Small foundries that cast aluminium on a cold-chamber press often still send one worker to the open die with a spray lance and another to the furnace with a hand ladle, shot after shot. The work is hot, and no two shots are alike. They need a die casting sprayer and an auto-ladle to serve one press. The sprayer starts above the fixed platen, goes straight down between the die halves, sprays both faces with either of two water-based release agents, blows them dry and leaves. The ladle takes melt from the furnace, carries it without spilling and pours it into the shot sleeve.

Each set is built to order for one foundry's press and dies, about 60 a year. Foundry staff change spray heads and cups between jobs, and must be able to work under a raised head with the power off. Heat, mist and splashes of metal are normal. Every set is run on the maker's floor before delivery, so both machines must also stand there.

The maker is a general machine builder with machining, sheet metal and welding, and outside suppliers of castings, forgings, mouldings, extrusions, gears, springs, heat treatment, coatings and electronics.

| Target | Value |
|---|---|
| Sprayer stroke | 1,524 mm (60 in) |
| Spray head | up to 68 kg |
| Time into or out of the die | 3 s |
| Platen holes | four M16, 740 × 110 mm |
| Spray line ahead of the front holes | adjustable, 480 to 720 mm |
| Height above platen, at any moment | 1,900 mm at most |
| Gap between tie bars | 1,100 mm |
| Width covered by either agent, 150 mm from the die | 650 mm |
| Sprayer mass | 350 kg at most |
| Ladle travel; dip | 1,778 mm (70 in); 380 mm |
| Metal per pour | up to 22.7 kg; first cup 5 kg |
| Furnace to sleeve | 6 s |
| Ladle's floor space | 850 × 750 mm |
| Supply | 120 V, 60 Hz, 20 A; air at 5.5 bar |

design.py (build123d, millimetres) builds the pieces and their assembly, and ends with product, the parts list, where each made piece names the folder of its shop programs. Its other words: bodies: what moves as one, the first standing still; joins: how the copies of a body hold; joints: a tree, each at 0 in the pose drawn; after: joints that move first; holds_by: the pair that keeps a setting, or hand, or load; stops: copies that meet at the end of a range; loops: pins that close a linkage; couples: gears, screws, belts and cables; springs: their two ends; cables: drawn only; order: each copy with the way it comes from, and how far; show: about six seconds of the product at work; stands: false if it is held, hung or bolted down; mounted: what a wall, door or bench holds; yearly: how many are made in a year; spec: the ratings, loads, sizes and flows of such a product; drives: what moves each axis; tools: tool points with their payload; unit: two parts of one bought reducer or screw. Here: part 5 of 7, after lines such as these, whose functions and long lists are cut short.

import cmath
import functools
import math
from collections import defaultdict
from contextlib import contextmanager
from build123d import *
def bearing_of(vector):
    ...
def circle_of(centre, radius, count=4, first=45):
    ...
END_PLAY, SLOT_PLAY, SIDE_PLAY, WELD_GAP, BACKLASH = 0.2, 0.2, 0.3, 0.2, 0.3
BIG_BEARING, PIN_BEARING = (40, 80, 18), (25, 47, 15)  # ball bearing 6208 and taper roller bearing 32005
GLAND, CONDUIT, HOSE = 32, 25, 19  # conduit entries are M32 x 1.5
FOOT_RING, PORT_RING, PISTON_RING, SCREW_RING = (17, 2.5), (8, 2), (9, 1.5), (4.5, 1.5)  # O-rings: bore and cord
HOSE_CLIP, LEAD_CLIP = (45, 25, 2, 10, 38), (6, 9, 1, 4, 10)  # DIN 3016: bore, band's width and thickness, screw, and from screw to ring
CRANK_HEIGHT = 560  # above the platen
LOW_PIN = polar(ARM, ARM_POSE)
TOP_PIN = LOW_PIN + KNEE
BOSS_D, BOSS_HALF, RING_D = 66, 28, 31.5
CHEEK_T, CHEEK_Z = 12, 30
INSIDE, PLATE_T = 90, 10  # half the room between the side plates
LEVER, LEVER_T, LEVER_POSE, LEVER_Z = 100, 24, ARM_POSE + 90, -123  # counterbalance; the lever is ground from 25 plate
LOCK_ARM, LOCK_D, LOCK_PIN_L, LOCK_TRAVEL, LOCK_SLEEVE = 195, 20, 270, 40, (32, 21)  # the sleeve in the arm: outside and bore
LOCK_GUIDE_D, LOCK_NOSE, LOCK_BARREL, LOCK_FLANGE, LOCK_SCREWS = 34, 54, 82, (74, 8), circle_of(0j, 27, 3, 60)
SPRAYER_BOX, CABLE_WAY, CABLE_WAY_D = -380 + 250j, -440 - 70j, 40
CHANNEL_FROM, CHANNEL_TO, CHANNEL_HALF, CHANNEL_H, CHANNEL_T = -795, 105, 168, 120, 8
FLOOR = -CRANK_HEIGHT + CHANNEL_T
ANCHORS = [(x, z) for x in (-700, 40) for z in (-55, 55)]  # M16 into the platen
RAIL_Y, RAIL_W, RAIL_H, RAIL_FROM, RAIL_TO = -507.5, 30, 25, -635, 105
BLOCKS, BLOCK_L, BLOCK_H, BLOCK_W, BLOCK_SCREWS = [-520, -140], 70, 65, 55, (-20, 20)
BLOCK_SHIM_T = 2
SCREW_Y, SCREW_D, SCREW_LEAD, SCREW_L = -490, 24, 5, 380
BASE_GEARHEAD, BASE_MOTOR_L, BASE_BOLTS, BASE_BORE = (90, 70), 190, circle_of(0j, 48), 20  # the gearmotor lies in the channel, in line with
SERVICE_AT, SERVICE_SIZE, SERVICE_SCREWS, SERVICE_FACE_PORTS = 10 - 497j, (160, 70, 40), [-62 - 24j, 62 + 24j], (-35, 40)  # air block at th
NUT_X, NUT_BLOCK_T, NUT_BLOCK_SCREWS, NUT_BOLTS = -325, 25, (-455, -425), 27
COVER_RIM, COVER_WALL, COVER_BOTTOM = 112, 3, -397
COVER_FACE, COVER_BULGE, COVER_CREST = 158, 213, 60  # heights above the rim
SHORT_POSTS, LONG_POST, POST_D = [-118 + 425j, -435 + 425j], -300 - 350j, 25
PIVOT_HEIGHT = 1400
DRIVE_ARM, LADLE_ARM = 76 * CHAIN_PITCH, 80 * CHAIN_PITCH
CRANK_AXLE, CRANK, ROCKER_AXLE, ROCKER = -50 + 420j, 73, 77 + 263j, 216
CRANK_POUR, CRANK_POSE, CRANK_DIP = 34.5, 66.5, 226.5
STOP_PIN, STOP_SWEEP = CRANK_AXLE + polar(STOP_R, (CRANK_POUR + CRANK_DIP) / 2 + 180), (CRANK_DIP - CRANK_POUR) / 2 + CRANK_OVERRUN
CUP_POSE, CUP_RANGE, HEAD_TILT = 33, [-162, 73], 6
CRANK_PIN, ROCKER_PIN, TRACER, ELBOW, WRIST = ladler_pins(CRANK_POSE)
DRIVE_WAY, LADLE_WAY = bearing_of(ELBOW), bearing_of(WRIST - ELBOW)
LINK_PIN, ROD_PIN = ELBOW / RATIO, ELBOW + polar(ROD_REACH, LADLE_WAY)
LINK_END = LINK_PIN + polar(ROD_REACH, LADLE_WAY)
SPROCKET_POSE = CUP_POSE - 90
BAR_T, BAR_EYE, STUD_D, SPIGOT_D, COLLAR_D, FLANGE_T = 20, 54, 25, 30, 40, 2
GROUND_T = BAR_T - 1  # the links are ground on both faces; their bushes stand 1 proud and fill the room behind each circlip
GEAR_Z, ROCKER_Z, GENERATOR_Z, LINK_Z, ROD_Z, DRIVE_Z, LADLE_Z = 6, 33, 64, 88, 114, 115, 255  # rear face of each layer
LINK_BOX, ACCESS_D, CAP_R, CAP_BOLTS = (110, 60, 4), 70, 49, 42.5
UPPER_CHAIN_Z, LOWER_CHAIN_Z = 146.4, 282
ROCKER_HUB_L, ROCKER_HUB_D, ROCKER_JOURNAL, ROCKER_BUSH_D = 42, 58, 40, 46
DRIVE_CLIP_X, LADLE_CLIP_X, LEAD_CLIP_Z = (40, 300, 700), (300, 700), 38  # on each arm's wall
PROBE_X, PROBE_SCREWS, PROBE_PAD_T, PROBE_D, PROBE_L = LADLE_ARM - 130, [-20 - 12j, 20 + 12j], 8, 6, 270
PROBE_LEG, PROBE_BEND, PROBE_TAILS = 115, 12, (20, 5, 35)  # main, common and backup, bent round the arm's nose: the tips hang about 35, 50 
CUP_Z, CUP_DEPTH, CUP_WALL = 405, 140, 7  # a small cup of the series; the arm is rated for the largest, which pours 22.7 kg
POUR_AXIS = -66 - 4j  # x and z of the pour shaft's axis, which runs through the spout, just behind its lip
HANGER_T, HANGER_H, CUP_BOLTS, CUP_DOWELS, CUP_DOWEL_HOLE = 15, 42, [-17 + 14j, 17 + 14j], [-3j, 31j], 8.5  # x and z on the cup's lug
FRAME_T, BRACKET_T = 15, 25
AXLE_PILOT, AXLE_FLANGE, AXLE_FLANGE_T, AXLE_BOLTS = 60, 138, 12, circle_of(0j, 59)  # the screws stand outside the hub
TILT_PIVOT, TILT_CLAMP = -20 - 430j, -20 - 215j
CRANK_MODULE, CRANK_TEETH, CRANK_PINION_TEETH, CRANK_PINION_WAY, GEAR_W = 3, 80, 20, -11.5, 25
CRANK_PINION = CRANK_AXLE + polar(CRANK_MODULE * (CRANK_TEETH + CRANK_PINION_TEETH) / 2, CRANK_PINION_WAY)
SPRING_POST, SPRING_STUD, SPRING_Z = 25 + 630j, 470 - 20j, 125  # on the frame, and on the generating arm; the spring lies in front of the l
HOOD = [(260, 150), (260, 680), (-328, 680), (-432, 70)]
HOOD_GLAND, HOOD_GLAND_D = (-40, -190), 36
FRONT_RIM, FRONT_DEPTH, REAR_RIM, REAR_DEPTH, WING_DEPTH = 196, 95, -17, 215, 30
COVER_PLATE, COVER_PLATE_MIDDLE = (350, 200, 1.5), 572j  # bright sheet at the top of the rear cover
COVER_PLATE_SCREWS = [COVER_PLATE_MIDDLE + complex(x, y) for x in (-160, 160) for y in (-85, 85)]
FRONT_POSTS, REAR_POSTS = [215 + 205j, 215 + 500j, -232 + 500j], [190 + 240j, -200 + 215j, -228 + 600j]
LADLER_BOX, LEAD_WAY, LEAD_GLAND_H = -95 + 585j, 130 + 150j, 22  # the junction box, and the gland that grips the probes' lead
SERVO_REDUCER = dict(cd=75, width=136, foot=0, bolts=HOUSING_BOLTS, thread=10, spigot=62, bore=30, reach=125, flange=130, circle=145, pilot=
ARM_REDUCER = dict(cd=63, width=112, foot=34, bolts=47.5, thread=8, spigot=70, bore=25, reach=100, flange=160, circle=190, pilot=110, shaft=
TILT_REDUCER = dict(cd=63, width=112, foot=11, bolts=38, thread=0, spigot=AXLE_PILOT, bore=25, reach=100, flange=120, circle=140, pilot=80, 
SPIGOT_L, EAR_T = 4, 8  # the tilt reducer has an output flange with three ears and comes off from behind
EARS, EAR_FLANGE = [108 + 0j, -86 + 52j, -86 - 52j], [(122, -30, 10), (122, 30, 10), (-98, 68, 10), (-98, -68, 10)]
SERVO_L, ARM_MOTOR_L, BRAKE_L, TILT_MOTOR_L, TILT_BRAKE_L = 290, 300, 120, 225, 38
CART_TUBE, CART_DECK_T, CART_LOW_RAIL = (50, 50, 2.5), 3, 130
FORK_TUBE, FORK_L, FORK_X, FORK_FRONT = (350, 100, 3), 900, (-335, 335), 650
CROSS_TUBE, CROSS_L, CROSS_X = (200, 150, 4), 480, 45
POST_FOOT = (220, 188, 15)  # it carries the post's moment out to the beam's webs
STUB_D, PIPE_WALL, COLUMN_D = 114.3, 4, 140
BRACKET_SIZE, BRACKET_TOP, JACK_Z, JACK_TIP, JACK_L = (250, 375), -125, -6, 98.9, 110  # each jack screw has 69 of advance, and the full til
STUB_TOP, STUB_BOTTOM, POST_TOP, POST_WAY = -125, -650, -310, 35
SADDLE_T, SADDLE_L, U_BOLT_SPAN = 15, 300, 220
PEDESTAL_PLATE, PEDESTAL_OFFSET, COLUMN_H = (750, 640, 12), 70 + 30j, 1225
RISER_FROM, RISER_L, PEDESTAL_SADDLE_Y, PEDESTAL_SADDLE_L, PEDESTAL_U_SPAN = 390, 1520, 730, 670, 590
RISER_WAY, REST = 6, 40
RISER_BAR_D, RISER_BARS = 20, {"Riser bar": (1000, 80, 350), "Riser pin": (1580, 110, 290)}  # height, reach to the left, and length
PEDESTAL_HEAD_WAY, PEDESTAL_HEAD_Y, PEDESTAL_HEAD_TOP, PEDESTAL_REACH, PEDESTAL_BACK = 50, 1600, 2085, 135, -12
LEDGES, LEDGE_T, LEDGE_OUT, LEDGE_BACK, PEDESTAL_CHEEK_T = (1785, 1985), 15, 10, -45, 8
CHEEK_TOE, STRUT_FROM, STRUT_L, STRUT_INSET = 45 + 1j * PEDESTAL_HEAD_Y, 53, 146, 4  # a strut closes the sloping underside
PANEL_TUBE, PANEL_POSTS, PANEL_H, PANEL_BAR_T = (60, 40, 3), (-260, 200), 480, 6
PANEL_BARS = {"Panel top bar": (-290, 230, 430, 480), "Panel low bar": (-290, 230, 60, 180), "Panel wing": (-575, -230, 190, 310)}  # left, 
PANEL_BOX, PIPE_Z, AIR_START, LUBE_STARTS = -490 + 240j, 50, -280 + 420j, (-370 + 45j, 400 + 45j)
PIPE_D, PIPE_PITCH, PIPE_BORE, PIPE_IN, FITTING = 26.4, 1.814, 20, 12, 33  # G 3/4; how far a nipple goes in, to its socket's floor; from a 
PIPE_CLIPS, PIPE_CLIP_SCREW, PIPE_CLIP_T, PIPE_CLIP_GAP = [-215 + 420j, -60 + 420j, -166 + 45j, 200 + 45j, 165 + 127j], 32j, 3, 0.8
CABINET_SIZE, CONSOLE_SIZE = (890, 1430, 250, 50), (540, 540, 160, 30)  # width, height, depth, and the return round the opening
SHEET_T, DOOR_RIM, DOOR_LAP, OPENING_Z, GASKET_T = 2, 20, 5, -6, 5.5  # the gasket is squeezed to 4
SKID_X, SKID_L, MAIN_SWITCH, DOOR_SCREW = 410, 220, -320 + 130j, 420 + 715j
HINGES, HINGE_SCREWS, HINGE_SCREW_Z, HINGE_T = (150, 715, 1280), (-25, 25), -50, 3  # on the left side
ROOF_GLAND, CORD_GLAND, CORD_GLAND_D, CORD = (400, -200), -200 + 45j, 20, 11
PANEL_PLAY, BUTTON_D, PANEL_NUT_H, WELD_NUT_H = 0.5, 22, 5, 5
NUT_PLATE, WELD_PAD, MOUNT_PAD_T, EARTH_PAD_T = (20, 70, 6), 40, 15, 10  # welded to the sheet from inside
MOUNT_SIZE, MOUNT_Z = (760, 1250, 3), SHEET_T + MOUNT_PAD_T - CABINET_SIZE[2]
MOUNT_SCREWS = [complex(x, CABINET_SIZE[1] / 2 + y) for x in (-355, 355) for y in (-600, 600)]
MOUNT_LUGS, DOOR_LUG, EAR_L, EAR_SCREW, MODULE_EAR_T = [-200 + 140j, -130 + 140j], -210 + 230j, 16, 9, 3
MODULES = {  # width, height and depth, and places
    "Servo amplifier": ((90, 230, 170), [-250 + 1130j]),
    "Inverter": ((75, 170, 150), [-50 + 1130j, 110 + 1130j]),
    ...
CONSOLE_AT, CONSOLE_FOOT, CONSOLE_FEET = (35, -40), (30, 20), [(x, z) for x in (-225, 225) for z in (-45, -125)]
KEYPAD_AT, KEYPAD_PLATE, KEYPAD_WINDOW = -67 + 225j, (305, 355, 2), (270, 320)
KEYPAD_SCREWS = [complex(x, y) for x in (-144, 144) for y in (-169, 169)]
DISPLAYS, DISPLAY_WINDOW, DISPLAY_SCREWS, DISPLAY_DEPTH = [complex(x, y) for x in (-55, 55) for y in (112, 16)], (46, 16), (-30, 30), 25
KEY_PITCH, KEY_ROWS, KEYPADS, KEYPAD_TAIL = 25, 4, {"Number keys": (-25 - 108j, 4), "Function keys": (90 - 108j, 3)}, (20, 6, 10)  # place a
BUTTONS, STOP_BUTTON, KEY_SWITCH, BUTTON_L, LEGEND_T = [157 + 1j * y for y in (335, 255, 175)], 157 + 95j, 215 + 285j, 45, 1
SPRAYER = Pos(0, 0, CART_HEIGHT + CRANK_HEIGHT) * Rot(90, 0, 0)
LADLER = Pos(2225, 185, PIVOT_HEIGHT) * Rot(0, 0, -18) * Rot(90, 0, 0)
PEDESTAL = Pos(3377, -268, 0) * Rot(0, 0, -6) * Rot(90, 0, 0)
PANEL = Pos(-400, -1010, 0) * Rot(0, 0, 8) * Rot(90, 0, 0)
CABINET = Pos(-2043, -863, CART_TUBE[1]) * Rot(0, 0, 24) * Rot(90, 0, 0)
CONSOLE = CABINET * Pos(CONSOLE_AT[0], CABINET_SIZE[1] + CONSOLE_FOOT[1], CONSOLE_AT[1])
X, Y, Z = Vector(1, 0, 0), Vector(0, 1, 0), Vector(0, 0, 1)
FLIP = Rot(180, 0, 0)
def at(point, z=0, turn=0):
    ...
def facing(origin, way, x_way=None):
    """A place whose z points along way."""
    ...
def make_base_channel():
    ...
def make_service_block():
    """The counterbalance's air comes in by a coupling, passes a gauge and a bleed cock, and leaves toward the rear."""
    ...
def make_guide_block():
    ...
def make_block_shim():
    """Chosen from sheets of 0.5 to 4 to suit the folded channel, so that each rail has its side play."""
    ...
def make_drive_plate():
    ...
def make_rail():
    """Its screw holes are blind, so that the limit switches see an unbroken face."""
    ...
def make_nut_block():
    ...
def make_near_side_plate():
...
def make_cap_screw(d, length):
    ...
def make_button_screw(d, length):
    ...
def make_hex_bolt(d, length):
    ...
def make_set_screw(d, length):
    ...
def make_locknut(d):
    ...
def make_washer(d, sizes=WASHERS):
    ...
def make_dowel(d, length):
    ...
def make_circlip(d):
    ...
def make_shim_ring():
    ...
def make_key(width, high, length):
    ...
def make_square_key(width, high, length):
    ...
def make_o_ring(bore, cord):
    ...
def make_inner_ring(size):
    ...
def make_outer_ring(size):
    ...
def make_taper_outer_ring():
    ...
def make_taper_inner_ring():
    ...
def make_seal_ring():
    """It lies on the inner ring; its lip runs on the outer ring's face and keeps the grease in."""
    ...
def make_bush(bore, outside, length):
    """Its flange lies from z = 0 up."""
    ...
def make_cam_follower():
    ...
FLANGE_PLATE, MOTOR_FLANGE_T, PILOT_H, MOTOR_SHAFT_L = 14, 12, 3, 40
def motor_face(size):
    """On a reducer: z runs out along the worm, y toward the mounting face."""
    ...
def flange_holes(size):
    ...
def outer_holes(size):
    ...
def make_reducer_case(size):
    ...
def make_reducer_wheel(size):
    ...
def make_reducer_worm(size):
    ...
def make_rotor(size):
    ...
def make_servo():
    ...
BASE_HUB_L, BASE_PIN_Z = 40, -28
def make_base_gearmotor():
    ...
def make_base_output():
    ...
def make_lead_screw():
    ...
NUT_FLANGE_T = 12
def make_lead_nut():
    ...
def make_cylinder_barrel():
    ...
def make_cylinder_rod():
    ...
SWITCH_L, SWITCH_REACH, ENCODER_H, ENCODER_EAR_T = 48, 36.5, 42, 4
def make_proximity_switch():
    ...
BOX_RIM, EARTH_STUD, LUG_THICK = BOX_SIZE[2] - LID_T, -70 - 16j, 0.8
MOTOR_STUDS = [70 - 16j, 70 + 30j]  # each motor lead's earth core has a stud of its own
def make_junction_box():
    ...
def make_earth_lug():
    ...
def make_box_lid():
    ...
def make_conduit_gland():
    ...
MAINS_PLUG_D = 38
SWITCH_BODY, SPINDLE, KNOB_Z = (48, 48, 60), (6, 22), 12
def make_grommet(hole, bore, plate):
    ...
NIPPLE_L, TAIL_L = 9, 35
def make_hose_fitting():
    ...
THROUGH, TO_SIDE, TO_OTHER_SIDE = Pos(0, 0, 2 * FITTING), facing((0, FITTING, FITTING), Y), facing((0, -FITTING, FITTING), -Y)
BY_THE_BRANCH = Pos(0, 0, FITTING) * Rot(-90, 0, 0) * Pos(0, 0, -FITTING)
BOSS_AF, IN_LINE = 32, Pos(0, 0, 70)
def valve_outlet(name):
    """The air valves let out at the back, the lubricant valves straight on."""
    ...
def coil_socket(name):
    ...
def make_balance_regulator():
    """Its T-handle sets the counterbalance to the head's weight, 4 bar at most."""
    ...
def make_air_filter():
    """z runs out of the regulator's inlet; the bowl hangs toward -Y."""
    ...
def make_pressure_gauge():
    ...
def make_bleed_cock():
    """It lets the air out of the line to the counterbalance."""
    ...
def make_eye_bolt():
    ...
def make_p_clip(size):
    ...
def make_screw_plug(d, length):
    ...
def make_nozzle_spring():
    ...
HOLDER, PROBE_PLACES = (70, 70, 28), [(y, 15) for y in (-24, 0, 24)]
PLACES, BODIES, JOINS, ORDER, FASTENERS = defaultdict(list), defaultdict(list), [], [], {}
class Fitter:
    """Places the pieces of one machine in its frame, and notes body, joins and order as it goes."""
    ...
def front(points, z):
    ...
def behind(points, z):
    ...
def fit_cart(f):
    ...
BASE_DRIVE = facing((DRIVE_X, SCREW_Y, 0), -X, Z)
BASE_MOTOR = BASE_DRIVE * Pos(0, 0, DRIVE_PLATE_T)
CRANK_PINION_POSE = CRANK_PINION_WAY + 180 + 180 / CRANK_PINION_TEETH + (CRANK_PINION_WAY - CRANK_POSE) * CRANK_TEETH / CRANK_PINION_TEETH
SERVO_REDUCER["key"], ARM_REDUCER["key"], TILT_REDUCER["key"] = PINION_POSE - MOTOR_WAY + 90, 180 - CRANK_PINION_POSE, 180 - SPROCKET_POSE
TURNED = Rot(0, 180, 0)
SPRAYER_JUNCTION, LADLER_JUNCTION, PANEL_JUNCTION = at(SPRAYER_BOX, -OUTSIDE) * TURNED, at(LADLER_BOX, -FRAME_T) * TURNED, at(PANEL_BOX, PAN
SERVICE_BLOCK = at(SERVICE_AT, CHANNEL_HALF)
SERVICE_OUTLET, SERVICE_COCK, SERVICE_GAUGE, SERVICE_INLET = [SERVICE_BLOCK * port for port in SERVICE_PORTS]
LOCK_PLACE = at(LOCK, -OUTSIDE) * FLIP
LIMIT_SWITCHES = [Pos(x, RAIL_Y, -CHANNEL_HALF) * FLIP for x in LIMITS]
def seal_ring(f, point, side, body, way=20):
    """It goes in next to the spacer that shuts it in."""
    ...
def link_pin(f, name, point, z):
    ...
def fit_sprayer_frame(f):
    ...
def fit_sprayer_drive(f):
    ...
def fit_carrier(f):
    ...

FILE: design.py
def fit_sprayer(f):
    channel = f.put("Base channel", Pos(0, -CRANK_HEIGHT, 0), way=Y * 150)
    f.locked_screws("Hex bolt", 16, 30, [facing((x, FLOOR, z), Y) for x, z in ANCHORS], 150)
    f.put("Drive plate", BASE_DRIVE, way=Y * 150, to=channel)
    f.unit(-X * 200, ("Base gearmotor", BASE_MOTOR), ("Base output", BASE_MOTOR, "lead screw"))
    f.screws("Cap screw", 8, 30, [BASE_DRIVE * p for p in behind(BASE_BOLTS, 0)])
    with f.group("sprayer frame", Y * 400, "frame"):
        fit_sprayer_frame(f)
        fit_sprayer_drive(f)
    for x, way in zip(BLOCKS, (-X * 400, X * 400)):
        for side in (1, -1):
            block = facing((x, RAIL_Y, side * (CHANNEL_HALF - CHANNEL_T - BLOCK_SHIM_T)), side * Z, X)
            f.put("Guide block", block, way=way)
            f.put("Block shim", block, way=Y * 100)
            f.locked_screws("Cap screw", 12, 30, [facing((x + dx, RAIL_Y, side * CHANNEL_HALF), side * Z) for dx in BLOCK_SCREWS])
    f.put("Proximity switch", *LIMIT_SWITCHES, way=60)
    with f.group("service block", Z * 100):
        f.put("Service block", SERVICE_BLOCK)
        for name, port in (("Hose fitting", SERVICE_OUTLET), ("Bleed cock", SERVICE_COCK), ("Pressure gauge", SERVICE_GAUGE)):
            f.put(name, port, way=40)
        f.unit(Z * 60, ("Coupling plug", SERVICE_INLET), ("Coupling socket", SERVICE_INLET))
    f.screws("Cap screw", 6, 50, [SERVICE_BLOCK * at(p, SERVICE_SIZE[2]) for p in SERVICE_SCREWS])
    nut = facing((NUT_X + NUT_BLOCK_T / 2, SCREW_Y, 0), X, -Z)
    screw, _ = f.unit(X * 850, ("Lead screw", BASE_MOTOR, "lead screw"), ("Lead nut", nut, "frame"))
    f.screws("Cap screw", 8, 30, [nut * at(p, NUT_FLANGE_T) for p in circle_of(0j, NUT_BOLTS, 2, 0)], body="frame")
    f.put("Dowel 6x36", BASE_MOTOR * facing((0, -18, BASE_PIN_Z), Y), to=screw, by="press", body="lead screw")  # a packing block on the channel's floor backs the hub meanwhile
    f.body = "carrier"
    for point in (LOW_PIN, TOP_PIN):
        for side in (1, -1):
            seal_ring(f, point, side, "carrier")
    f.put("Pin spacer", *front([LOW_PIN, TOP_PIN], BOSS_HALF), *behind([LOW_PIN, TOP_PIN], -BOSS_HALF))
    with f.group("carrier", X * 400):
        fit_carrier(f)
    for point in (LOW_PIN, TOP_PIN):
        link_pin(f, "Carrier pin", point, CHEEK_Z + CHEEK_T)
    f.body = "frame"
    for name, side, placed in (("Near cover", 1, front), ("Far cover", -1, behind)):
        f.put(name, Pos(0, 0, side * COVER_RIM), way=side * 300)
        f.cover_screws(placed(SHORT_POSTS, side * (COVER_RIM + COVER_FACE)) + placed([LONG_POST], side * (COVER_RIM + COVER_BULGE)))
    f.put("Lock knob", LOCK_PLACE * Pos(0, 0, LOCK_PIN_L - LOCK_NOSE), way=30, body="lock pin")


STUB = Vector(TILT_PIVOT.real, 0, -FRAME_T - BRACKET_T - STUB_D / 2)
TO_POST = X.rotate(Axis.Y, POST_WAY)
POST = STUB + TO_POST * (STUB_D + SADDLE_T)
ARM_BOX, TILT_BOX = at(CRANK_PINION, -FRAME_T) * TURNED, at(0j, -FRAME_T) * TURNED
DRIVE_PLACE, LADLE_PLACE = at(0j, DRIVE_Z, DRIVE_WAY), at(ELBOW, LADLE_Z, LADLE_WAY)
PROBE_HOLDER = LADLE_PLACE * facing((PROBE_X, -LINK_BOX[0] / 2 - PROBE_PAD_T, LINK_BOX[1] / 2), -Y, X)
LEAD_CLIPS = [[arm * facing((x, LINK_BOX[0] / 2, LEAD_CLIP_Z), Y, -X) for x in clips] for arm, clips in ((DRIVE_PLACE, DRIVE_CLIP_X), (LADLE_PLACE, LADLE_CLIP_X))]
CUP = at(WRIST, CUP_Z, CUP_POSE) * at(-POUR_AXIS) * Rot(-90, 0, 0)


def fit_jacks(f, plate):
    """A jack screw on each side of the head's tail, level with its clamp bolt."""
    for side in (1, -1):
        lug = at(TILT_CLAMP) * facing((side * BRACKET_SIZE[0] / 2, 0, JACK_Z), side * X, Z)
        with f.group(f"screw of {f.put('Jack lug', lug, to=plate)}", lug.z_axis.direction * 150):
            f.screws("Hex bolt", 16, JACK_L, [lug * Pos(0, 0, JACK_L + JACK_TIP - BRACKET_SIZE[0] / 2)])
            f.put("Nut M16", lug * Pos(0, 0, BAR_T), way=-100)


def fit_stand(f):
    floor, wide, high = -PIVOT_HEIGHT, *FORK_TUBE[:2]
    forks = f.put("Fork tube", *[Pos(x, floor + high / 2, FORK_FRONT - FORK_L) for x in FORK_X], way=Y * 100)
    f.put("Stand tie", *[facing((FORK_X[0] + wide / 2, floor + high / 2, z), X, Y) for z in (FORK_FRONT - 120, FORK_FRONT - 480)], way=Y * 150, to=forks)
    beam = f.put("Stand beam", facing((CROSS_X - CROSS_L / 2, floor + high + CROSS_TUBE[1] / 2, POST.Z), X, Z), way=Y * 100, to=forks)
    foot = f.put("Post foot", facing(POST + Y * (floor + high + CROSS_TUBE[1]), Y, X), to=beam)
    post = f.put("Stand post", facing(POST + Y * (floor + high + CROSS_TUBE[1] + POST_FOOT[2]), Y), to=foot)
    f.put("Pipe cap", facing(POST + Y * POST_TOP, Y), to=post)
    level = Y * (POST_TOP + STUB_BOTTOM - 10) / 2
    with f.group("tilt bracket", TO_POST * -200):
        plate = f.put("Tilt bracket", Pos(TILT_PIVOT.real, BRACKET_TOP, -FRAME_T - BRACKET_T))
        tube = f.put("Bracket pipe", facing(STUB + Y * STUB_BOTTOM, Y), way=-Z * 100, to=plate)
        f.put("Bracket saddle", facing(STUB + level + TO_POST * STUB_D / 2, TO_POST, Y.cross(TO_POST)), to=tube)
        fit_jacks(f, plate)
    f.clamp_pipe("Post U-bolt", facing(POST + level, -TO_POST, TO_POST.cross(Y)), STUB_D, U_BOLT_SPAN)


def fit_arm_box(f, name, place, length):
    """Two cheeks, two walls and two noses; gives the rear and the front cheek."""
    wide, deep, wall = LINK_BOX
    rear = f.put(name + " cheek", place)
    rim = f.put(name + " wall", *[place * facing((0, y, 0), -Y, X) for y in (wide / 2, wall - wide / 2)], way=Z * 100, to=rear)
    rim += f.put("Arm nose", place * at(0j, wall, 180), place * Pos(length, 0, wall), to=[rear, *rim])
    return rear, f.put(name + " cheek", place * Pos(0, 0, deep - wall), to=rim)


def hub_bearings(f, hub, sleeve_name, point, low, high, inner_body):
    seat = high - HUB_LIP - BIG_BEARING[2]
    first = f.bearing(BIG_BEARING, at(point, seat), -Z * 120, hub, inner_body)
    f.put(sleeve_name, at(point, low + HUB_MOUTH + BIG_BEARING[2]), way=-120, body=inner_body)
    second = f.bearing(BIG_BEARING, at(point, low + HUB_MOUTH), -Z * 60, hub, inner_body)
    f.put("Bore circlip 80", at(point, low + HUB_MOUTH) * FLIP, way=30, to=hub, by="snap")
    return [first, second]


def keyed_sprocket(f, shaft, point, plane, hub):
    """Key, sprocket and circlip go on through the arm's open end."""
    turned, (low, high), out = at(point, 0, SPROCKET_POSE), sprocket_span(plane, hub), -Z * hub * 90
    f.key(SHAFT_D, 25, turned, low + 12.5 if hub > 0 else high - 12.5, out)
    f.put("Sprocket", turned * Pos(0, 0, plane) * (Rot() if hub > 0 else FLIP), way=out)
    f.circlip(SHAFT_D, shaft, at(point, low) * FLIP if hub > 0 else at(point, high), out)


def fit_ladler_head(f):
    frame = f.put("Head frame", Pos(0, 0, -FRAME_T))
    for name, point in (("Crank axle", CRANK_AXLE), ("Rocker axle", ROCKER_AXLE), ("Spring post", SPRING_POST)):
        f.put(name, at(point))
        f.put("Washer M20", at(point, -FRAME_T) * FLIP, way=40)
        f.put("Locknut M20", at(point, -FRAME_T - WASHERS[20][2]) * FLIP, way=40)
    f.put("Lead gland", at(LEAD_WAY), way=25)
    f.cover_posts("Front cover post", front(FRONT_POSTS, 0))
    f.cover_posts("Rear cover post", behind(REAR_POSTS, -FRAME_T))
    f.put("Dowel 25x32", at(STOP_PIN, -FRAME_T), to=frame, by="press")
    f.put("Main axle", at(0j))
    f.screws("Cap screw", 10, 25, front(AXLE_BOLTS, AXLE_FLANGE_T), 150)
    f.put("Bush 20", at(0j, AXLE_END), to="Main axle-1", by="press")
    f.reducer("Tilt reducer", TILT_REDUCER, TILT_BOX, -Z * 100, "tilt rotor", "tilt shaft")
    f.screws("Cap screw", 8, 20, [TILT_BOX * p for p in front(EARS, EAR_T)], 150)
    f.reducer("Arm reducer", ARM_REDUCER, ARM_BOX, -Z * 100, "arm rotor", "crank pinion")
    f.screws("Button screw", 8, 30, front(circle_of(CRANK_PINION, ARM_REDUCER["bolts"]), 0))
    for name, box, size, body, length in (("Tilt", TILT_BOX, TILT_REDUCER, "tilt rotor", TILT_MOTOR_L), ("Arm", ARM_BOX, ARM_REDUCER, "arm rotor", ARM_MOTOR_L)):
        face = box * motor_face(size)
        f.unit([Y * 45, -Z * 200], (name + " motor", face), (name + " rotor", face, body), (name + " brake", face * Pos(0, 0, length)))
        f.screws("Cap screw", 8, 25, [face * at(p, MOTOR_FLANGE_T) for p in flange_holes(size)], 30)
    for name, place, size, way, middle, body in (("Crank pinion", at(CRANK_PINION, 0, CRANK_PINION_POSE), ARM_REDUCER, Z * 250, -85, "crank pinion"), ("Tilt shaft", at(0j, 0, SPROCKET_POSE), TILT_REDUCER, -Z * 350, -75, "tilt shaft")):
        with f.group(body, way, body):
            f.put(name, place)
            f.key(25, 50, place, middle)
        rear = place * Pos(0, 0, -FRAME_T - reducer_depth(size)) * FLIP
        f.circlip(25, name + "-1", rear)
        f.put("Encoder magnet", rear * Pos(0, 0, SHAFT_TAIL), way=30, body=body)
        encoder = Pos(rear.position) * TURNED
        f.put("Encoder", encoder)
        f.locked_screws("Cap screw", 5, 16, [encoder * at(p, ENCODER_EAR_T) for p in outer_holes(size)], 60)
    f.junction_box(LADLER_JUNCTION, MOTOR_STUDS)
    with f.group("crank", Z * 120, "crank"):
        gear = f.put("Crank gear", at(CRANK_AXLE, GEAR_Z, CRANK_POSE))
        f.put("Crank stud", at(CRANK_PIN, GEAR_Z + GEAR_W), to=gear, by="press")
        for z, way in ((GEAR_Z, -Z * 60), (GEAR_Z + CRANK_HUB_L - BIG_BEARING[2], Z * 60)):
            JOINS.append([f.bearing(BIG_BEARING, at(CRANK_AXLE, z), way, gear, "head"), "Crank axle-1", "press"])
    f.circlip(40, "Crank axle-1", at(CRANK_AXLE, GEAR_Z + CRANK_HUB_L))


def fit_ladler_linkage(f):
    with f.group("rocker", Z * 120, "rocker"):
        rocker = f.put("Rocker", at(ROCKER_AXLE, ROCKER_Z, bearing_of(ROCKER_PIN - ROCKER_AXLE)))
        hub = f.put("Rocker hub", at(ROCKER_AXLE, ROCKER_HUB_Z), way=-100, to=rocker)
        f.put("Bush 40", at(ROCKER_AXLE, ROCKER_HUB_Z) * FLIP, at(ROCKER_AXLE, ROCKER_Z + BAR_T), to=hub, by="press")
        f.put("Rocker stud", at(ROCKER_PIN, ROCKER_Z + GROUND_T), to=rocker, by="press")
    f.circlip(ROCKER_JOURNAL, "Rocker axle-1", at(ROCKER_AXLE, ROCKER_CLIP))
    with f.group("generating arm", Z * 120, "generating arm"):
        arm = f.put("Generating arm", at(CRANK_PIN, GENERATOR_Z, bearing_of(ROCKER_PIN - CRANK_PIN)))
        f.put("Bush 25", *behind([CRANK_PIN, ROCKER_PIN], GENERATOR_Z), to=arm, by="press")
        for name, point in (("Tracer stud", TRACER), ("Spring stud", SPRING_EYE)):
            f.put(name, at(point, GENERATOR_Z + GROUND_T), to=arm, by="press")
    for point, pin in ((CRANK_PIN, "Crank stud-1"), (ROCKER_PIN, "Rocker stud-1")):
        f.circlip(25, pin, at(point, GENERATOR_Z + BAR_T + END_PLAY))
    pull = (SPRING_EYE - SPRING_POST) / abs(SPRING_EYE - SPRING_POST)
    f.put("Balance spring", facing(at(SPRING_POST + pull * SPRING_HOOK, SPRING_Z).position, (pull.real, pull.imag, 0)), way=Z * 100)
    with f.group("tracer link", Z * 120, "tracer link"):
        link = f.put("Tracer link", at(LINK_PIN, LINK_Z, LADLE_WAY))
        f.put("Bush 25", at(TRACER, LINK_Z) * FLIP, at(LINK_PIN, LINK_Z + GROUND_T), to=link, by="press")
        f.put("Rod stud", at(LINK_END, LINK_Z + GROUND_T), to=link, by="press")
    f.circlip(25, "Tracer stud-1", at(TRACER, LINK_Z + BAR_T + END_PLAY))
    with f.group("drive arm", Z * 200, "drive arm"):
        rear, face = fit_arm_box(f, "Drive arm", DRIVE_PLACE, DRIVE_ARM)
        hub = f.put("Main hub", at(0j), way=-100, to=rear)
        axle = f.put("Elbow axle", at(ELBOW), to=face)
        f.put("Link post", at(LINK_PIN, DRIVE_Z) * FLIP, to=[rear, face])
        JOINS.extend([ring, "Main axle-1", "press"] for ring in hub_bearings(f, hub, "Main hub sleeve", 0j, HUB_Z, DRIVE_Z, "head"))
        f.put("Bush 20", at(ELBOW, ELBOW_AXLE_FROM) * FLIP, at(ELBOW, ELBOW_AXLE_TO), way=120, to=axle, by="press")
    f.circlip(40, "Main axle-1", at(0j, DRIVE_Z - HUB_LIP), 120)
    f.circlip(25, "Link post-1", at(LINK_PIN, LINK_Z + GROUND_T - BAR_T - END_PLAY) * FLIP)
    with f.group("support rod", Z * 120, "support rod"):
        rod = f.put("Support rod", at(LINK_END, ROD_Z, DRIVE_WAY))
        f.put("Bush 25", at(LINK_END, ROD_Z) * FLIP, at(ROD_PIN, ROD_Z + GROUND_T), to=rod, by="press")
    f.circlip(25, "Rod stud-1", at(LINK_END, ROD_Z + BAR_T + END_PLAY))
    with f.group("ladle arm", Z * 200, "ladle arm"):
        rear, face = fit_arm_box(f, "Ladle arm", LADLE_PLACE, LADLE_ARM)
        hub = f.put("Elbow hub", at(ELBOW), way=-100, to=rear)
        housing = f.put("Pour housing", at(WRIST), to=face)
        f.put("Rod post", at(ROD_PIN, LADLE_Z) * FLIP, to=[rear, face])
        f.put("Probe pad", PROBE_HOLDER * Pos(0, 0, -PROBE_PAD_T), to="Ladle arm wall-2")
        JOINS.extend([ring, axle, "press"] for ring in hub_bearings(f, hub, "Elbow hub sleeve", ELBOW, ELBOW_HUB_Z, LADLE_Z, "drive arm"))
        f.put("Bush 25", at(WRIST, POUR_FROM) * FLIP, at(WRIST, POUR_TO), way=120, to=housing, by="press")
    f.circlip(40, axle, at(ELBOW, LADLE_Z - HUB_LIP), 120)
    f.circlip(25, "Rod post-1", at(ROD_PIN, ROD_Z + GROUND_T - BAR_T - END_PLAY) * FLIP)


def fit_cup_drive(f):
    f.body = "tilt shaft"
    keyed_sprocket(f, "Tilt shaft-1", 0j, UPPER_CHAIN_Z, -1)
    f.body = "elbow shaft"
    shaft = f.put("Elbow shaft", at(ELBOW, 0, SPROCKET_POSE), way=200)
    keyed_sprocket(f, shaft, ELBOW, UPPER_CHAIN_Z, 1)
    keyed_sprocket(f, shaft, ELBOW, LOWER_CHAIN_Z, -1)
    f.body = "cup"
    with f.group("pour shaft", Z * 150):
        shaft = f.put("Pour shaft", at(WRIST, 0, SPROCKET_POSE))
        hanger = f.put("Cup hanger", at(WRIST, HANGER_Z, CUP_POSE), to=shaft)
        f.put("Dowel 8x24", *[place * Pos(0, 0, HANGER_T) * FLIP for place in (CUP * p for p in on_lug(CUP_DOWELS))], way=40, to=hanger, by="press")
        f.put("Cup", CUP, way=Z * 100)
        f.screws("Hex bolt", 12, 35, [CUP * place * Pos(0, 0, HANGER_T) for place in on_lug(CUP_BOLTS)])
    keyed_sprocket(f, shaft, WRIST, LOWER_CHAIN_Z, 1)
    for (name, f.body, arm, length, plane), clips in zip((("Upper chain", "drive arm", DRIVE_PLACE, DRIVE_ARM, UPPER_CHAIN_Z - DRIVE_Z), ("Lower chain", "ladle arm", LADLE_PLACE, LADLE_ARM, LOWER_CHAIN_Z - LADLE_Z)), LEAD_CLIPS):
        f.put(name, arm * Pos(0, 0, plane), way="threaded")
        for cover, screws, seats in (("Arm cap", cap_screws(0j), (0, length)), ("Window cover", window_screws(0j), (length / 2, length / 2))):
            for seat in (arm * at(seats[0], LINK_BOX[1]), arm * at(seats[1]) * FLIP):
                f.put(cover, seat, way=20)
                f.locked_screws("Button screw", 4, 8, [seat * at(p, 3) for p in screws])
        f.put("Lead clip", *clips, way=20)
        f.locked_screws("Button screw", 4, 8, [clip * Pos(0, 0, LEAD_CLIP[2]) for clip in clips])
    f.put("Probe holder", PROBE_HOLDER)
    f.screws("Cap screw", 6, 35, [PROBE_HOLDER * at(p, HOLDER[2]) for p in PROBE_SCREWS])
    for (y, z), tail in zip(PROBE_PLACES, PROBE_TAILS):
        f.put("Probe", PROBE_HOLDER * facing((-HOLDER[0] / 2 - tail, y, z), X, -Z), way=150)
        f.screws("Set screw", 5, 10, [PROBE_HOLDER * Pos(0, y, HOLDER[2])])


def fit_ladler(f):
    fit_stand(f)
    with f.group("ladler head", [Z * 20, Y * 700], "head"):
        fit_ladler_head(f)
    f.put("Washer M20", *front([TILT_PIVOT, TILT_CLAMP], 0))
    f.screws("Hex bolt", 20, 40, front([TILT_PIVOT, TILT_CLAMP], WASHERS[20][2]))
    f.body = "head"
    fit_ladler_linkage(f)
    fit_cup_drive(f)
    f.body = "head"
    with f.group("hood", Y * 700):
        f.put("Hood", Pos())
        f.put("Hood grommet", facing((HOOD_GLAND[0], HOOD[1][1], HOOD_GLAND[1]), Y), way=20)
    f.locked_screws("Button screw", 6, 12, [facing((x, y, -FRAME_T / 2), way) for (x, y), way in hood_screws()])
    f.put("Front cover", Pos(0, 0, FRONT_RIM), way=200)
    f.cover_screws(front(FRONT_POSTS, FRONT_RIM + FRONT_DEPTH))
    rear = Pos(0, 0, REAR_RIM) * TURNED
    with f.group("rear cover", -Z * 300):
        f.put("Rear cover", rear)
        f.put("Cover plate", rear * Pos(0, 0, REAR_DEPTH))
        f.screws("Button screw", 4, 12, [rear * p for p in front(COVER_PLATE_SCREWS, REAR_DEPTH + COVER_PLATE[2])])
        f.put("Locknut M4", *[rear * p for p in behind(COVER_PLATE_SCREWS, REAR_DEPTH - COVER_WALL)], way=20)
    f.cover_screws(behind(REAR_POSTS, REAR_RIM - REAR_DEPTH))


def fit_pedestal(f):
    plate = f.put("Pedestal plate", facing((PEDESTAL_OFFSET.real, 0, -PEDESTAL_OFFSET.imag), Y, X))
    column = f.put("Pedestal column", facing((0, PEDESTAL_PLATE[2], 0), Y), to=plate)
    f.put("Column cap", facing((0, PEDESTAL_PLATE[2] + COLUMN_H, 0), Y), to=column)
    turn = Rot(0, -RISER_WAY, 0)
    riser = turn * Pos(0, 0, -(COLUMN_D + STUB_D) / 2 - SADDLE_T)
    f.put("Saddle rest", turn * Pos(0, PEDESTAL_SADDLE_Y - (PEDESTAL_SADDLE_L + REST) / 2, -COLUMN_D / 2) * TURNED, to=column)
    with f.group("riser", turn.z_axis.direction * -200):
        tube = f.put("Pedestal riser", riser * facing((0, RISER_FROM, 0), Y, X))
        f.put("Pipe cap", riser * facing((0, RISER_FROM + RISER_L, 0), Y), to=tube)
        for name, (y, left, _) in RISER_BARS.items():
            f.put(name, riser * facing((-left, y, 0), X), way=200, to=tube)
        f.put("Pedestal saddle", turn * Pos(0, PEDESTAL_SADDLE_Y, -COLUMN_D / 2 - SADDLE_T), to=tube)
        head, half = Pos(riser.position) * Rot(0, -PEDESTAL_HEAD_WAY, 0), STUB_D / 2
        thick = f.put("Pedestal head", head * Pos(0, 0, -half - BRACKET_T), way=-100, to=tube)
        ledge = f.put("Lower ledge", head * facing((0, LEDGES[0], 0), Y, X), way=head.x_axis.direction * 150, to=thick)
        web = f.put("Pedestal web", head * facing((half, LEDGES[0] + LEDGE_T, 0), X, -Z), to=[thick, ledge])
        slope = at(CHEEK_TOE, 0, bearing_of(complex(PEDESTAL_REACH, LEDGES[0]) - CHEEK_TOE) - 90)
        strut = f.put("Pedestal strut", head * slope * facing((-STRUT_INSET - PEDESTAL_CHEEK_T, STRUT_FROM, 0), X, -Z), way=head.z_axis.direction * 150, to=thick)
        thin = f.put("Pedestal cheek", head * Pos(0, 0, half), to=[tube, ledge, web, strut])
        ledge = f.put("Upper ledge", head * facing((0, LEDGES[1], 0), Y, X), way=150, to=[thick, thin, web])
        f.put("Pedestal gusset", head * facing((PEDESTAL_CHEEK_T + 10, LEDGES[1] + LEDGE_T, -half), -X, Z), way=Y * 150, to=[thick, ledge])
    f.clamp_pipe("Column U-bolt", turn * Pos(0, PEDESTAL_SADDLE_Y, 0) * TURNED, COLUMN_D, PEDESTAL_U_SPAN)


PIPEWORK = defaultdict(list)  # for each line: the mouth, the nipple's length, and the name and place of what follows


def piped(line, mouth, length, name, side=Z, turn=Pos()):
    """A nipple out of a mouth, and on it the next part, whose y points to that side."""
    way = mouth.z_axis.direction
    place = facing(mouth.position + way * (length - 2 * PIPE_IN), way, side.cross(way))
    PIPEWORK[line].append((mouth, length, name, place * turn))
    return place

def piped_valve(line, mouth, length, name, side=Z):
    """Gives the end of its hose tail and the socket of its coil."""
    place = piped(line, mouth, length, name, side)
    return place * valve_outlet(name) * Pos(0, 0, TAIL_L - 7), place * coil_socket(name)


LOCKOUT = facing(at(AIR_START, PIPE_Z).position, X, -Z)
SPRAY_CROSS = piped("air", LOCKOUT, 150, "Pipe cross", Y)
VALVES = [piped_valve("air", SPRAY_CROSS * port, 40, "Spray valve") for port in (TO_SIDE, TO_OTHER_SIDE)]
BLOW_TEE = piped("air", SPRAY_CROSS * THROUGH, 80, "Pipe tee", -Y)
END_TEE = piped("air", BLOW_TEE * THROUGH, 60, "Pipe tee", -Y, BY_THE_BRANCH)
VALVES += [piped_valve("air", tee * TO_SIDE, length, "Blow valve") for tee, length in ((BLOW_TEE, 150), (END_TEE, 40))]
CHECK_VALVE = piped("air", piped("air", END_TEE * TO_OTHER_SIDE, 40, "Pipe elbow", X) * TO_SIDE, 100, "Check valve")
LUBE_COCKS = {line: facing(at(start, PIPE_Z).position, way, Z.cross(way)) for line, start, way in zip(("lubricant A", "lubricant B"), LUBE_STARTS, (X, -X))}
LUBE_RISERS = [piped(line, piped(line, cock * IN_LINE, lead, "Pressure regulator") * IN_LINE, on, "Pipe elbow", Y) * TO_SIDE for (line, cock), lead, on in zip(LUBE_COCKS.items(), (60, 200), (80, 40))]
VALVES.append(piped_valve("lubricant A", LUBE_RISERS[0], 40, "Lube valve"))
VALVES.append(piped_valve("lubricant B", piped("lubricant B", LUBE_RISERS[1], 40, "Pipe elbow", X) * TO_SIDE, 150, "Lube valve", Y))


def fit_valve_panel(f):
    posts = f.put("Panel post", *[facing((x, 0, -PANEL_TUBE[1] / 2), Y, X) for x in PANEL_POSTS])
    for name, (_, right, _, _) in PANEL_BARS.items():
        f.put(name, Pos(), to=[post for post, x in zip(posts, PANEL_POSTS) if x < right])
    for line, run in PIPEWORK.items():
        with f.group(line + " line", Z * 200):
            if line in LUBE_COCKS:
                f.put("Ball valve", LUBE_COCKS[line])
                f.put("Pipe barb", LUBE_COCKS[line] * FLIP, way=30)
            else:
                f.put("Lockout valve", LOCKOUT)
            for mouth, length, name, place in run:
                nipple, way = f.put(f"Nipple {length}", mouth * Pos(0, 0, -PIPE_IN), way=30), mouth.z_axis.direction
                for clip in (at(p, PIPE_Z) for p in PIPE_CLIPS):
                    if (clip.position - mouth.position).cross(way).length < 1 < (clip.position - mouth.position).dot(way) < length:
                        f.put("Pipe clip", clip, way=way * length, to=nipple, by="clamp")
                f.put(name, place, way=way * 30)
    f.locked_screws("Cap screw", 6, 12, front([p + PIPE_CLIP_SCREW for p in PIPE_CLIPS], PANEL_BAR_T + 2 * PIPE_CLIP_T + PIPE_CLIP_GAP), 120)
    f.junction_box(PANEL_JUNCTION)


def nutted(f, name, place, d, collar=None):
    """A fitting goes into its hole in a sheet, over its collar if it has one, and is held by a nut from behind."""
    if collar:
        f.put(collar, place, way=20)
    f.put(name, place * Pos(0, 0, LEGEND_T if collar else 0), way=60)
    f.put(f"Panel nut M{d}", place * Pos(0, 0, -SHEET_T) * FLIP, way=50)


def fit_enclosure(f, name, size, nut_plates, on=()):
    """nut_plates: their places on the wrap's outside. Gives the floor and the wrap."""
    floor = f.put(name + " floor", Rot(0, 0, 180), way=Y * 100, to=on)
    with f.group(name.lower() + " wrap", Y * 100):
        wrap = f.put(name + " wrap", Pos())
        f.put("Nut plate", *[place * Pos(0, 0, -SHEET_T) * FLIP for place in nut_plates], way=20, to=wrap)
    JOINS.append([wrap, floor, "weld"])
    return floor, wrap


def roof_of(size, x=0, z=0):
    return facing((x, size[1], z), Y, X)


MOUNT_FACE, MAINS_PLUG = MOUNT_Z + MOUNT_SIZE[2], facing((60, MAINS_PLUG_D / 2 - CART_TUBE[1], -520), X)
ROOF_ELBOW, DOOR_EARTH = roof_of(CABINET_SIZE, *ROOF_GLAND), at(DOOR_LUG, -SHEET_T - EARTH_PAD_T) * TURNED


def fit_cabinet(f):
    wide, high, deep, _ = CABINET_SIZE
    skids = f.put("Cabinet skid", *[Pos(side * SKID_X, -CART_TUBE[1] / 2, -deep) for side in (1, -1)], way=Y * 100)
    _, wrap = fit_enclosure(f, "Cabinet", CABINET_SIZE, [*HINGE_PLACES, at(DOOR_SCREW + 1j * HINGE_SCREWS[0], OPENING_Z)], skids)
    f.put("Mounting pad", *front(MOUNT_SCREWS, SHEET_T - deep), way=300, to=wrap)
    f.put("Cabinet roof", Pos(0, high, 0), way=Y * 100, to=wrap)
    nutted(f, "Conduit elbow", ROOF_ELBOW, GLAND)
    nutted(f, "Cord gland", CORD_PLACE, CORD_GLAND_D)
    for socket in SOCKET_PLACES:
        nutted(f, "Trunk socket", socket, GLAND)
    with f.group("mounting plate", Z * 300):
        f.put("Mounting plate", Pos(0, 0, MOUNT_Z))
        for name, (size, places) in MODULES.items():
            f.put(name, *front(places, MOUNT_FACE))
            f.locked_screws("Cap screw", 4, 8, front([p + screw for p in places for screw in module_screws(name)], MOUNT_FACE + MODULE_EAR_T), size[2] + 15)
        f.put("Earth lug", *front(MOUNT_LUGS, MOUNT_FACE))
        f.locked_screws("Cap screw", 4, 8, front(MOUNT_LUGS, MOUNT_FACE + LUG_THICK))
    f.locked_screws("Cap screw", 6, 12, front(MOUNT_SCREWS, MOUNT_FACE), deep)
    with f.group("cabinet door", Z * 150):
        door = f.put("Cabinet door", Pos())
        f.put("Door hinge", *[Pos(-wide / 2 - DOOR_LAP, y, -DOOR_RIM) for y in HINGES], way=-X * 50, to=door)
        f.put("Earth pad", at(DOOR_LUG, -SHEET_T) * FLIP, to=door)
        f.put("Cabinet gasket", Pos(0, 0, -SHEET_T), way=-50, to=door, by="glue")
        f.put("Earth lug", DOOR_EARTH)
        f.locked_screws("Cap screw", 4, 8, [DOOR_EARTH * Pos(0, 0, LUG_THICK)])
        switch = f.put("Main switch", at(MAIN_SWITCH, -SHEET_T), way=-100)
        f.put("Legend plate", at(MAIN_SWITCH), way=40)
        f.put(f"Panel nut M{BUTTON_D}", at(MAIN_SWITCH, LEGEND_T), way=40)
        f.put("Switch knob", at(MAIN_SWITCH, KNOB_Z - SHEET_T), way=40, to=switch, by="press")
    f.locked_screws("Button screw", 6, 12, [hole * Pos(0, 0, HINGE_T) for hole in HINGE_HOLES])
    f.put("Door screw", at(DOOR_SCREW), way=40)
    f.put("Trunk plug", *SOCKET_PLACES, way=40)
    f.put("Mains plug", MAINS_PLUG, way=Y * 100)


def fit_console(f):
    keypad = lambda p, z=0: at(KEYPAD_AT + p, z)
    with f.group("console", Y * 150):
        floor, wrap = fit_enclosure(f, "Console", CONSOLE_SIZE, front([p + 1j * HINGE_SCREWS[p.imag < CONSOLE_SIZE[1] / 2] for p in CONSOLE_SCREWS], OPENING_Z))
        f.put("Weld nut", *[facing((x, SHEET_T, z), Y) for x, z in CONSOLE_FEET], way=CONSOLE_SIZE[1], to=floor)
        f.put("Console roof", Pos(0, CONSOLE_SIZE[1], 0), way=Y * 100, to=wrap)
        feet = f.put("Console foot", *[facing((x, 0, z), -Y) for x, z in CONSOLE_FEET], way=30)
        nutted(f, "Conduit gland", roof_of(CONSOLE_SIZE, *CONSOLE_GLAND), GLAND)
        with f.group("console lid", Z * 100):
            lid = f.put("Console lid", Pos())
            f.put("Console gasket", Pos(0, 0, -SHEET_T), way=-50, to=lid, by="glue")
            with f.group("keypad", Z * 60):
                plate = f.put("Keypad plate", keypad(0j))
                f.put("Display", *[keypad(p) for p in DISPLAYS], way=-40)
                f.screws("Cap screw", 3, 8, [keypad(p + x, KEYPAD_PLATE[2]) for p in DISPLAYS for x in DISPLAY_SCREWS])
                for name, (p, _) in KEYPADS.items():
                    f.put(name, keypad(p, KEYPAD_PLATE[2]), way=30, to=plate, by="glue")
            f.screws("Button screw", 4, 12, [keypad(p, KEYPAD_PLATE[2]) for p in KEYPAD_SCREWS])
            f.put("Locknut M4", *[keypad(p, -SHEET_T) * FLIP for p in KEYPAD_SCREWS], way=30)
            for p in BUTTONS:
                nutted(f, "Push button", at(p), BUTTON_D, "Legend plate")
            nutted(f, "Stop button", at(STOP_BUTTON), BUTTON_D, "Stop collar")
            nutted(f, "Key switch", at(KEY_SWITCH), BUTTON_D)
        f.screws("Button screw", 6, 16, front(CONSOLE_SCREWS, 0))
    JOINS.extend([foot, "Cabinet roof-1", "rests"] for foot in feet)


sprayer, ladler, pedestal, panel, cabinet, console = [Fitter(frame, "ground") for frame in (SPRAYER, LADLER, PEDESTAL, PANEL, CABINET, CONSOLE)]
fit_cart(sprayer)
fit_sprayer(sprayer)
fit_ladler(ladler)
fit_pedestal(pedestal)
fit_valve_panel(panel)
fit_cabinet(cabinet)
fit_console(console)


def copies(name, piece):
    return [place * piece for place in PLACES[name]]


if __name__ == "__main__":
    assembly = Compound(children=[
        *copies("Cart leg", make_cart_leg()),  # Cart leg
        *copies("Cart rail", make_cart_rail()),  # Cart rail
        *copies("Cart cross rail", make_cart_cross_rail()),  # Cart cross rail
        *copies("Cart bearer", make_cart_bearer()),  # Cart bearer
        *copies("Cart deck", make_cart_deck()),  # Cart deck
        *copies("Drape", make_drape()),  # Drape
        *copies("Base channel", make_base_channel()),  # Base channel
        *copies("Hex bolt M16x30", make_hex_bolt(16, 30)),  # Hex bolt M16x30
        *copies("Drive plate", make_drive_plate()),  # Drive plate
        *copies("Base gearmotor", make_base_gearmotor()),  # Base gearmotor
        *copies("Base output", make_base_output()),  # Base output
        *copies("Cap screw M8x30", make_cap_screw(8, 30)),  # Cap screw M8x30
        *copies("Far side plate", make_far_side_plate()),  # Far side plate
        *copies("Plate grommet", make_grommet(CABLE_WAY_D, 34, PLATE_T)),  # Plate grommet
        *copies("Rail", make_rail()),  # Rail
        *copies("Cap screw M10x25", make_cap_screw(10, 25)),  # Cap screw M10x25
        *copies("Cap screw M10x16", make_cap_screw(10, 16)),  # Cap screw M10x16
        *copies("Slotted plate", make_slotted_plate()),  # Slotted plate
        *copies("Eye bolt", make_eye_bolt()),  # Eye bolt
        *copies("Frame spacer", make_frame_spacer()),  # Frame spacer
        *copies("Hose bulkhead", make_hose_bulkhead()),  # Hose bulkhead
        *copies("Hose fitting", make_hose_fitting()),  # Hose fitting
        *copies("Nut block", make_nut_block()),  # Nut block
        *copies("Washer M12", make_washer(12)),  # Washer M12
        *copies("Lock washer M4", make_washer(4, LOCK_WASHERS)),  # Lock washer M4
        *copies("Lock washer M5", make_washer(5, LOCK_WASHERS)),  # Lock washer M5
        *copies("Lock washer M6", make_washer(6, LOCK_WASHERS)),  # Lock washer M6
        *copies("Lock washer M8", make_washer(8, LOCK_WASHERS)),  # Lock washer M8
        *copies("Lock washer M10", make_washer(10, LOCK_WASHERS)),  # Lock washer M10
        *copies("Lock washer M12", make_washer(12, LOCK_WASHERS)),  # Lock washer M12
        *copies("Lock washer M16", make_washer(16, LOCK_WASHERS)),  # Lock washer M16
        *copies("Cap screw M12x30", make_cap_screw(12, 30)),  # Cap screw M12x30
        *copies("Cap screw M8x25", make_cap_screw(8, 25)),  # Cap screw M8x25
        *copies("Cylinder post", make_cylinder_post()),  # Cylinder post
        *copies("Cap screw M16x30", make_cap_screw(16, 30)),  # Cap screw M16x30
        *copies("Bearing housing", make_bearing_housing()),  # Bearing housing
        *copies("Shim ring", make_shim_ring()),  # Shim ring
        *copies("6208 outer ring", make_outer_ring(BIG_BEARING)),  # 6208 outer ring
        *copies("6208 inner ring", make_inner_ring(BIG_BEARING)),  # 6208 inner ring
        *copies("Button screw M10x25", make_button_screw(10, 25)),  # Button screw M10x25
        *copies("Pinion shaft", make_pinion_shaft()),  # Pinion shaft
        *copies("Key 12x8x63", make_key(12, 8, 63)),  # Key 12x8x63
        *copies("Pinion", make_pinion()),  # Pinion
        *copies("Key 8x7x50", make_key(8, 7, 50)),  # Key 8x7x50
        *copies("Crankshaft", make_crankshaft()),  # Crankshaft
        *copies("Short link", make_short_link()),  # Short link
        *copies("Bush 45", make_bush(45, 50, CHEEK_T)),  # Bush 45
        *copies("Pin spacer", make_pin_spacer()),  # Pin spacer
        *copies("Key 14x9x56", make_key(14, 9, 56)),  # Key 14x9x56
        *copies("Control arm", make_control_arm()),  # Control arm
        *copies("Crank boss", make_crank_boss()),  # Crank boss
        *copies("Lock sleeve", make_lock_sleeve()),  # Lock sleeve
        *copies("Pin boss", make_pin_boss()),  # Pin boss
        *copies("32005 outer ring", make_taper_outer_ring()),  # 32005 outer ring
        *copies("32005 inner ring", make_taper_inner_ring()),  # 32005 inner ring
        *copies("Pin sleeve", make_pin_sleeve()),  # Pin sleeve
        *copies("Seal ring", make_seal_ring()),  # Seal ring
        *copies("Sector gear", make_sector_gear()),  # Sector gear
        *copies("Cap screw M12x25", make_cap_screw(12, 25)),  # Cap screw M12x25
        *copies("Main link", make_main_link()),  # Main link
        *copies("Roller post", make_roller_post()),  # Roller post
        *copies("Cam follower", make_cam_follower()),  # Cam follower
        *copies("Knee plate", make_knee_plate()),  # Knee plate
        *copies("Cap screw M10x55", make_cap_screw(10, 55)),  # Cap screw M10x55
        *copies("Knee sleeve", make_knee_sleeve()),  # Knee sleeve
        *copies("Knee pin", make_knee_pin()),  # Knee pin
        *copies("Pin washer", make_pin_washer()),  # Pin washer
        *copies("Locknut M16", make_locknut(16)),  # Locknut M16
        *copies("Crank sleeve", make_crank_sleeve()),  # Crank sleeve
        *copies("Near side plate", make_near_side_plate()),  # Near side plate
        *copies("Stroke reducer", make_reducer_case(SERVO_REDUCER)),  # Stroke reducer
        *copies("Stroke reducer worm", make_reducer_worm(SERVO_REDUCER)),  # Stroke reducer worm
        *copies("Stroke reducer wheel", make_reducer_wheel(SERVO_REDUCER)),  # Stroke reducer wheel
        *copies("Cap screw M10x40", make_cap_screw(10, 40)),  # Cap screw M10x40
        *copies("Servo motor", make_servo()),  # Servo motor
        *copies("Servo rotor", make_rotor(SERVO_REDUCER)),  # Servo rotor
        *copies("Motor guard", make_motor_guard()),  # Motor guard
        *copies("Button screw M8x16", make_button_screw(8, 16)),  # Button screw M8x16
        *copies("Cam sleeve", make_cam_sleeve()),  # Cam sleeve
        *copies("Switch cam", make_switch_cam()),  # Switch cam
        *copies("Cam spacer", make_cam_spacer()),  # Cam spacer
        *copies("Interlock cam", make_interlock_cam()),  # Interlock cam
        *copies("Cam clamp", make_cam_clamp()),  # Cam clamp
        *copies("Lever sleeve", make_lever_sleeve()),  # Lever sleeve
        *copies("Square key 12x8x24", make_square_key(12, 8, LEVER_T)),  # Square key 12x8x24
        *copies("Balance lever", make_balance_lever()),  # Balance lever
        *copies("Lever stud", make_lever_stud()),  # Lever stud
        *copies("Circlip 40", make_circlip(40)),  # Circlip 40
        *copies("Cylinder barrel", make_cylinder_barrel()),  # Cylinder barrel
        *copies("Cylinder rod", make_cylinder_rod()),  # Cylinder rod
        *copies("Circlip 25", make_circlip(25)),  # Circlip 25
        *copies("Balance regulator", make_balance_regulator()),  # Balance regulator
        *copies("Air filter", make_air_filter()),  # Air filter
        *copies("Switch bracket", make_switch_bracket()),  # Switch bracket
        *copies("Cap screw M6x12", make_cap_screw(6, 12)),  # Cap screw M6x12
        *copies("Proximity switch", make_proximity_switch()),  # Proximity switch
        *copies("Junction box", make_junction_box()),  # Junction box
        *copies("Conduit gland", make_conduit_gland()),  # Conduit gland
        *copies("Terminal board", make_terminal_board()),  # Terminal board
        *copies("Cap screw M3x8", make_cap_screw(3, 8)),  # Cap screw M3x8
        *copies("Earth lug", make_earth_lug()),  # Earth lug
        *copies("Cap screw M4x8", make_cap_screw(4, 8)),  # Cap screw M4x8
        *copies("Box lid", make_box_lid()),  # Box lid
        *copies("Cap screw M4x16", make_cap_screw(4, 16)),  # Cap screw M4x16
        *copies("Set screw M10x25", make_set_screw(10, 25)),  # Set screw M10x25
        *copies("Short cover post", make_short_cover_post()),  # Short cover post
        *copies("Long cover post", make_long_cover_post()),  # Long cover post
        *copies("Guide block", make_guide_block()),  # Guide block
        *copies("Block shim", make_block_shim()),  # Block shim
        *copies("Service block", make_service_block()),  # Service block
        *copies("Bleed cock", make_bleed_cock()),  # Bleed cock
        *copies("Pressure gauge", make_pressure_gauge()),  # Pressure gauge
        *copies("Cap screw M6x50", make_cap_screw(6, 50)),  # Cap screw M6x50
        *copies("Lead screw", make_lead_screw()),  # Lead screw
        *copies("Lead nut", make_lead_nut()),  # Lead nut
        *copies("Dowel 6x36", make_dowel(6, 36)),  # Dowel 6x36
        *copies("Carrier tube", make_carrier_tube()),  # Carrier tube
        *copies("Tube sleeve", make_tube_sleeve()),  # Tube sleeve
        *copies("Adapter sleeve", make_adapter_sleeve()),  # Adapter sleeve
        *copies("Carrier foot", make_carrier_foot()),  # Carrier foot
        *copies("Flare plate", make_flare_plate()),  # Flare plate
        *copies("Cap screw M10x130", make_cap_screw(10, 130)),  # Cap screw M10x130
        *copies("Locknut M10", make_locknut(10)),  # Locknut M10
        *copies("Carrier cheek", make_carrier_cheek()),  # Carrier cheek
        *copies("Cap screw M10x100", make_cap_screw(10, 100)),  # Cap screw M10x100
        *copies("Hose clip", make_p_clip(HOSE_CLIP)),  # Hose clip
        *copies("Cap screw M10x80", make_cap_screw(10, 80)),  # Cap screw M10x80
        *copies("Manifold bar", make_manifold_bar()),  # Manifold bar
        *copies("Latch keeper", make_latch_keeper()),  # Latch keeper
        *copies("Gallery plug", make_screw_plug(12, 9)),  # Gallery plug
        *copies("Dowel 6x16", make_dowel(6, 16)),  # Dowel 6x16
        *copies("O-ring 17x2.5", make_o_ring(*FOOT_RING)),  # O-ring 17x2.5
        *copies("Nozzle body", make_nozzle_body()),  # Nozzle body
        *copies("Nozzle piston", make_nozzle_piston()),  # Nozzle piston
        *copies("O-ring 9x1.5", make_o_ring(*PISTON_RING)),  # O-ring 9x1.5
        *copies("Nozzle spring", make_nozzle_spring()),  # Nozzle spring
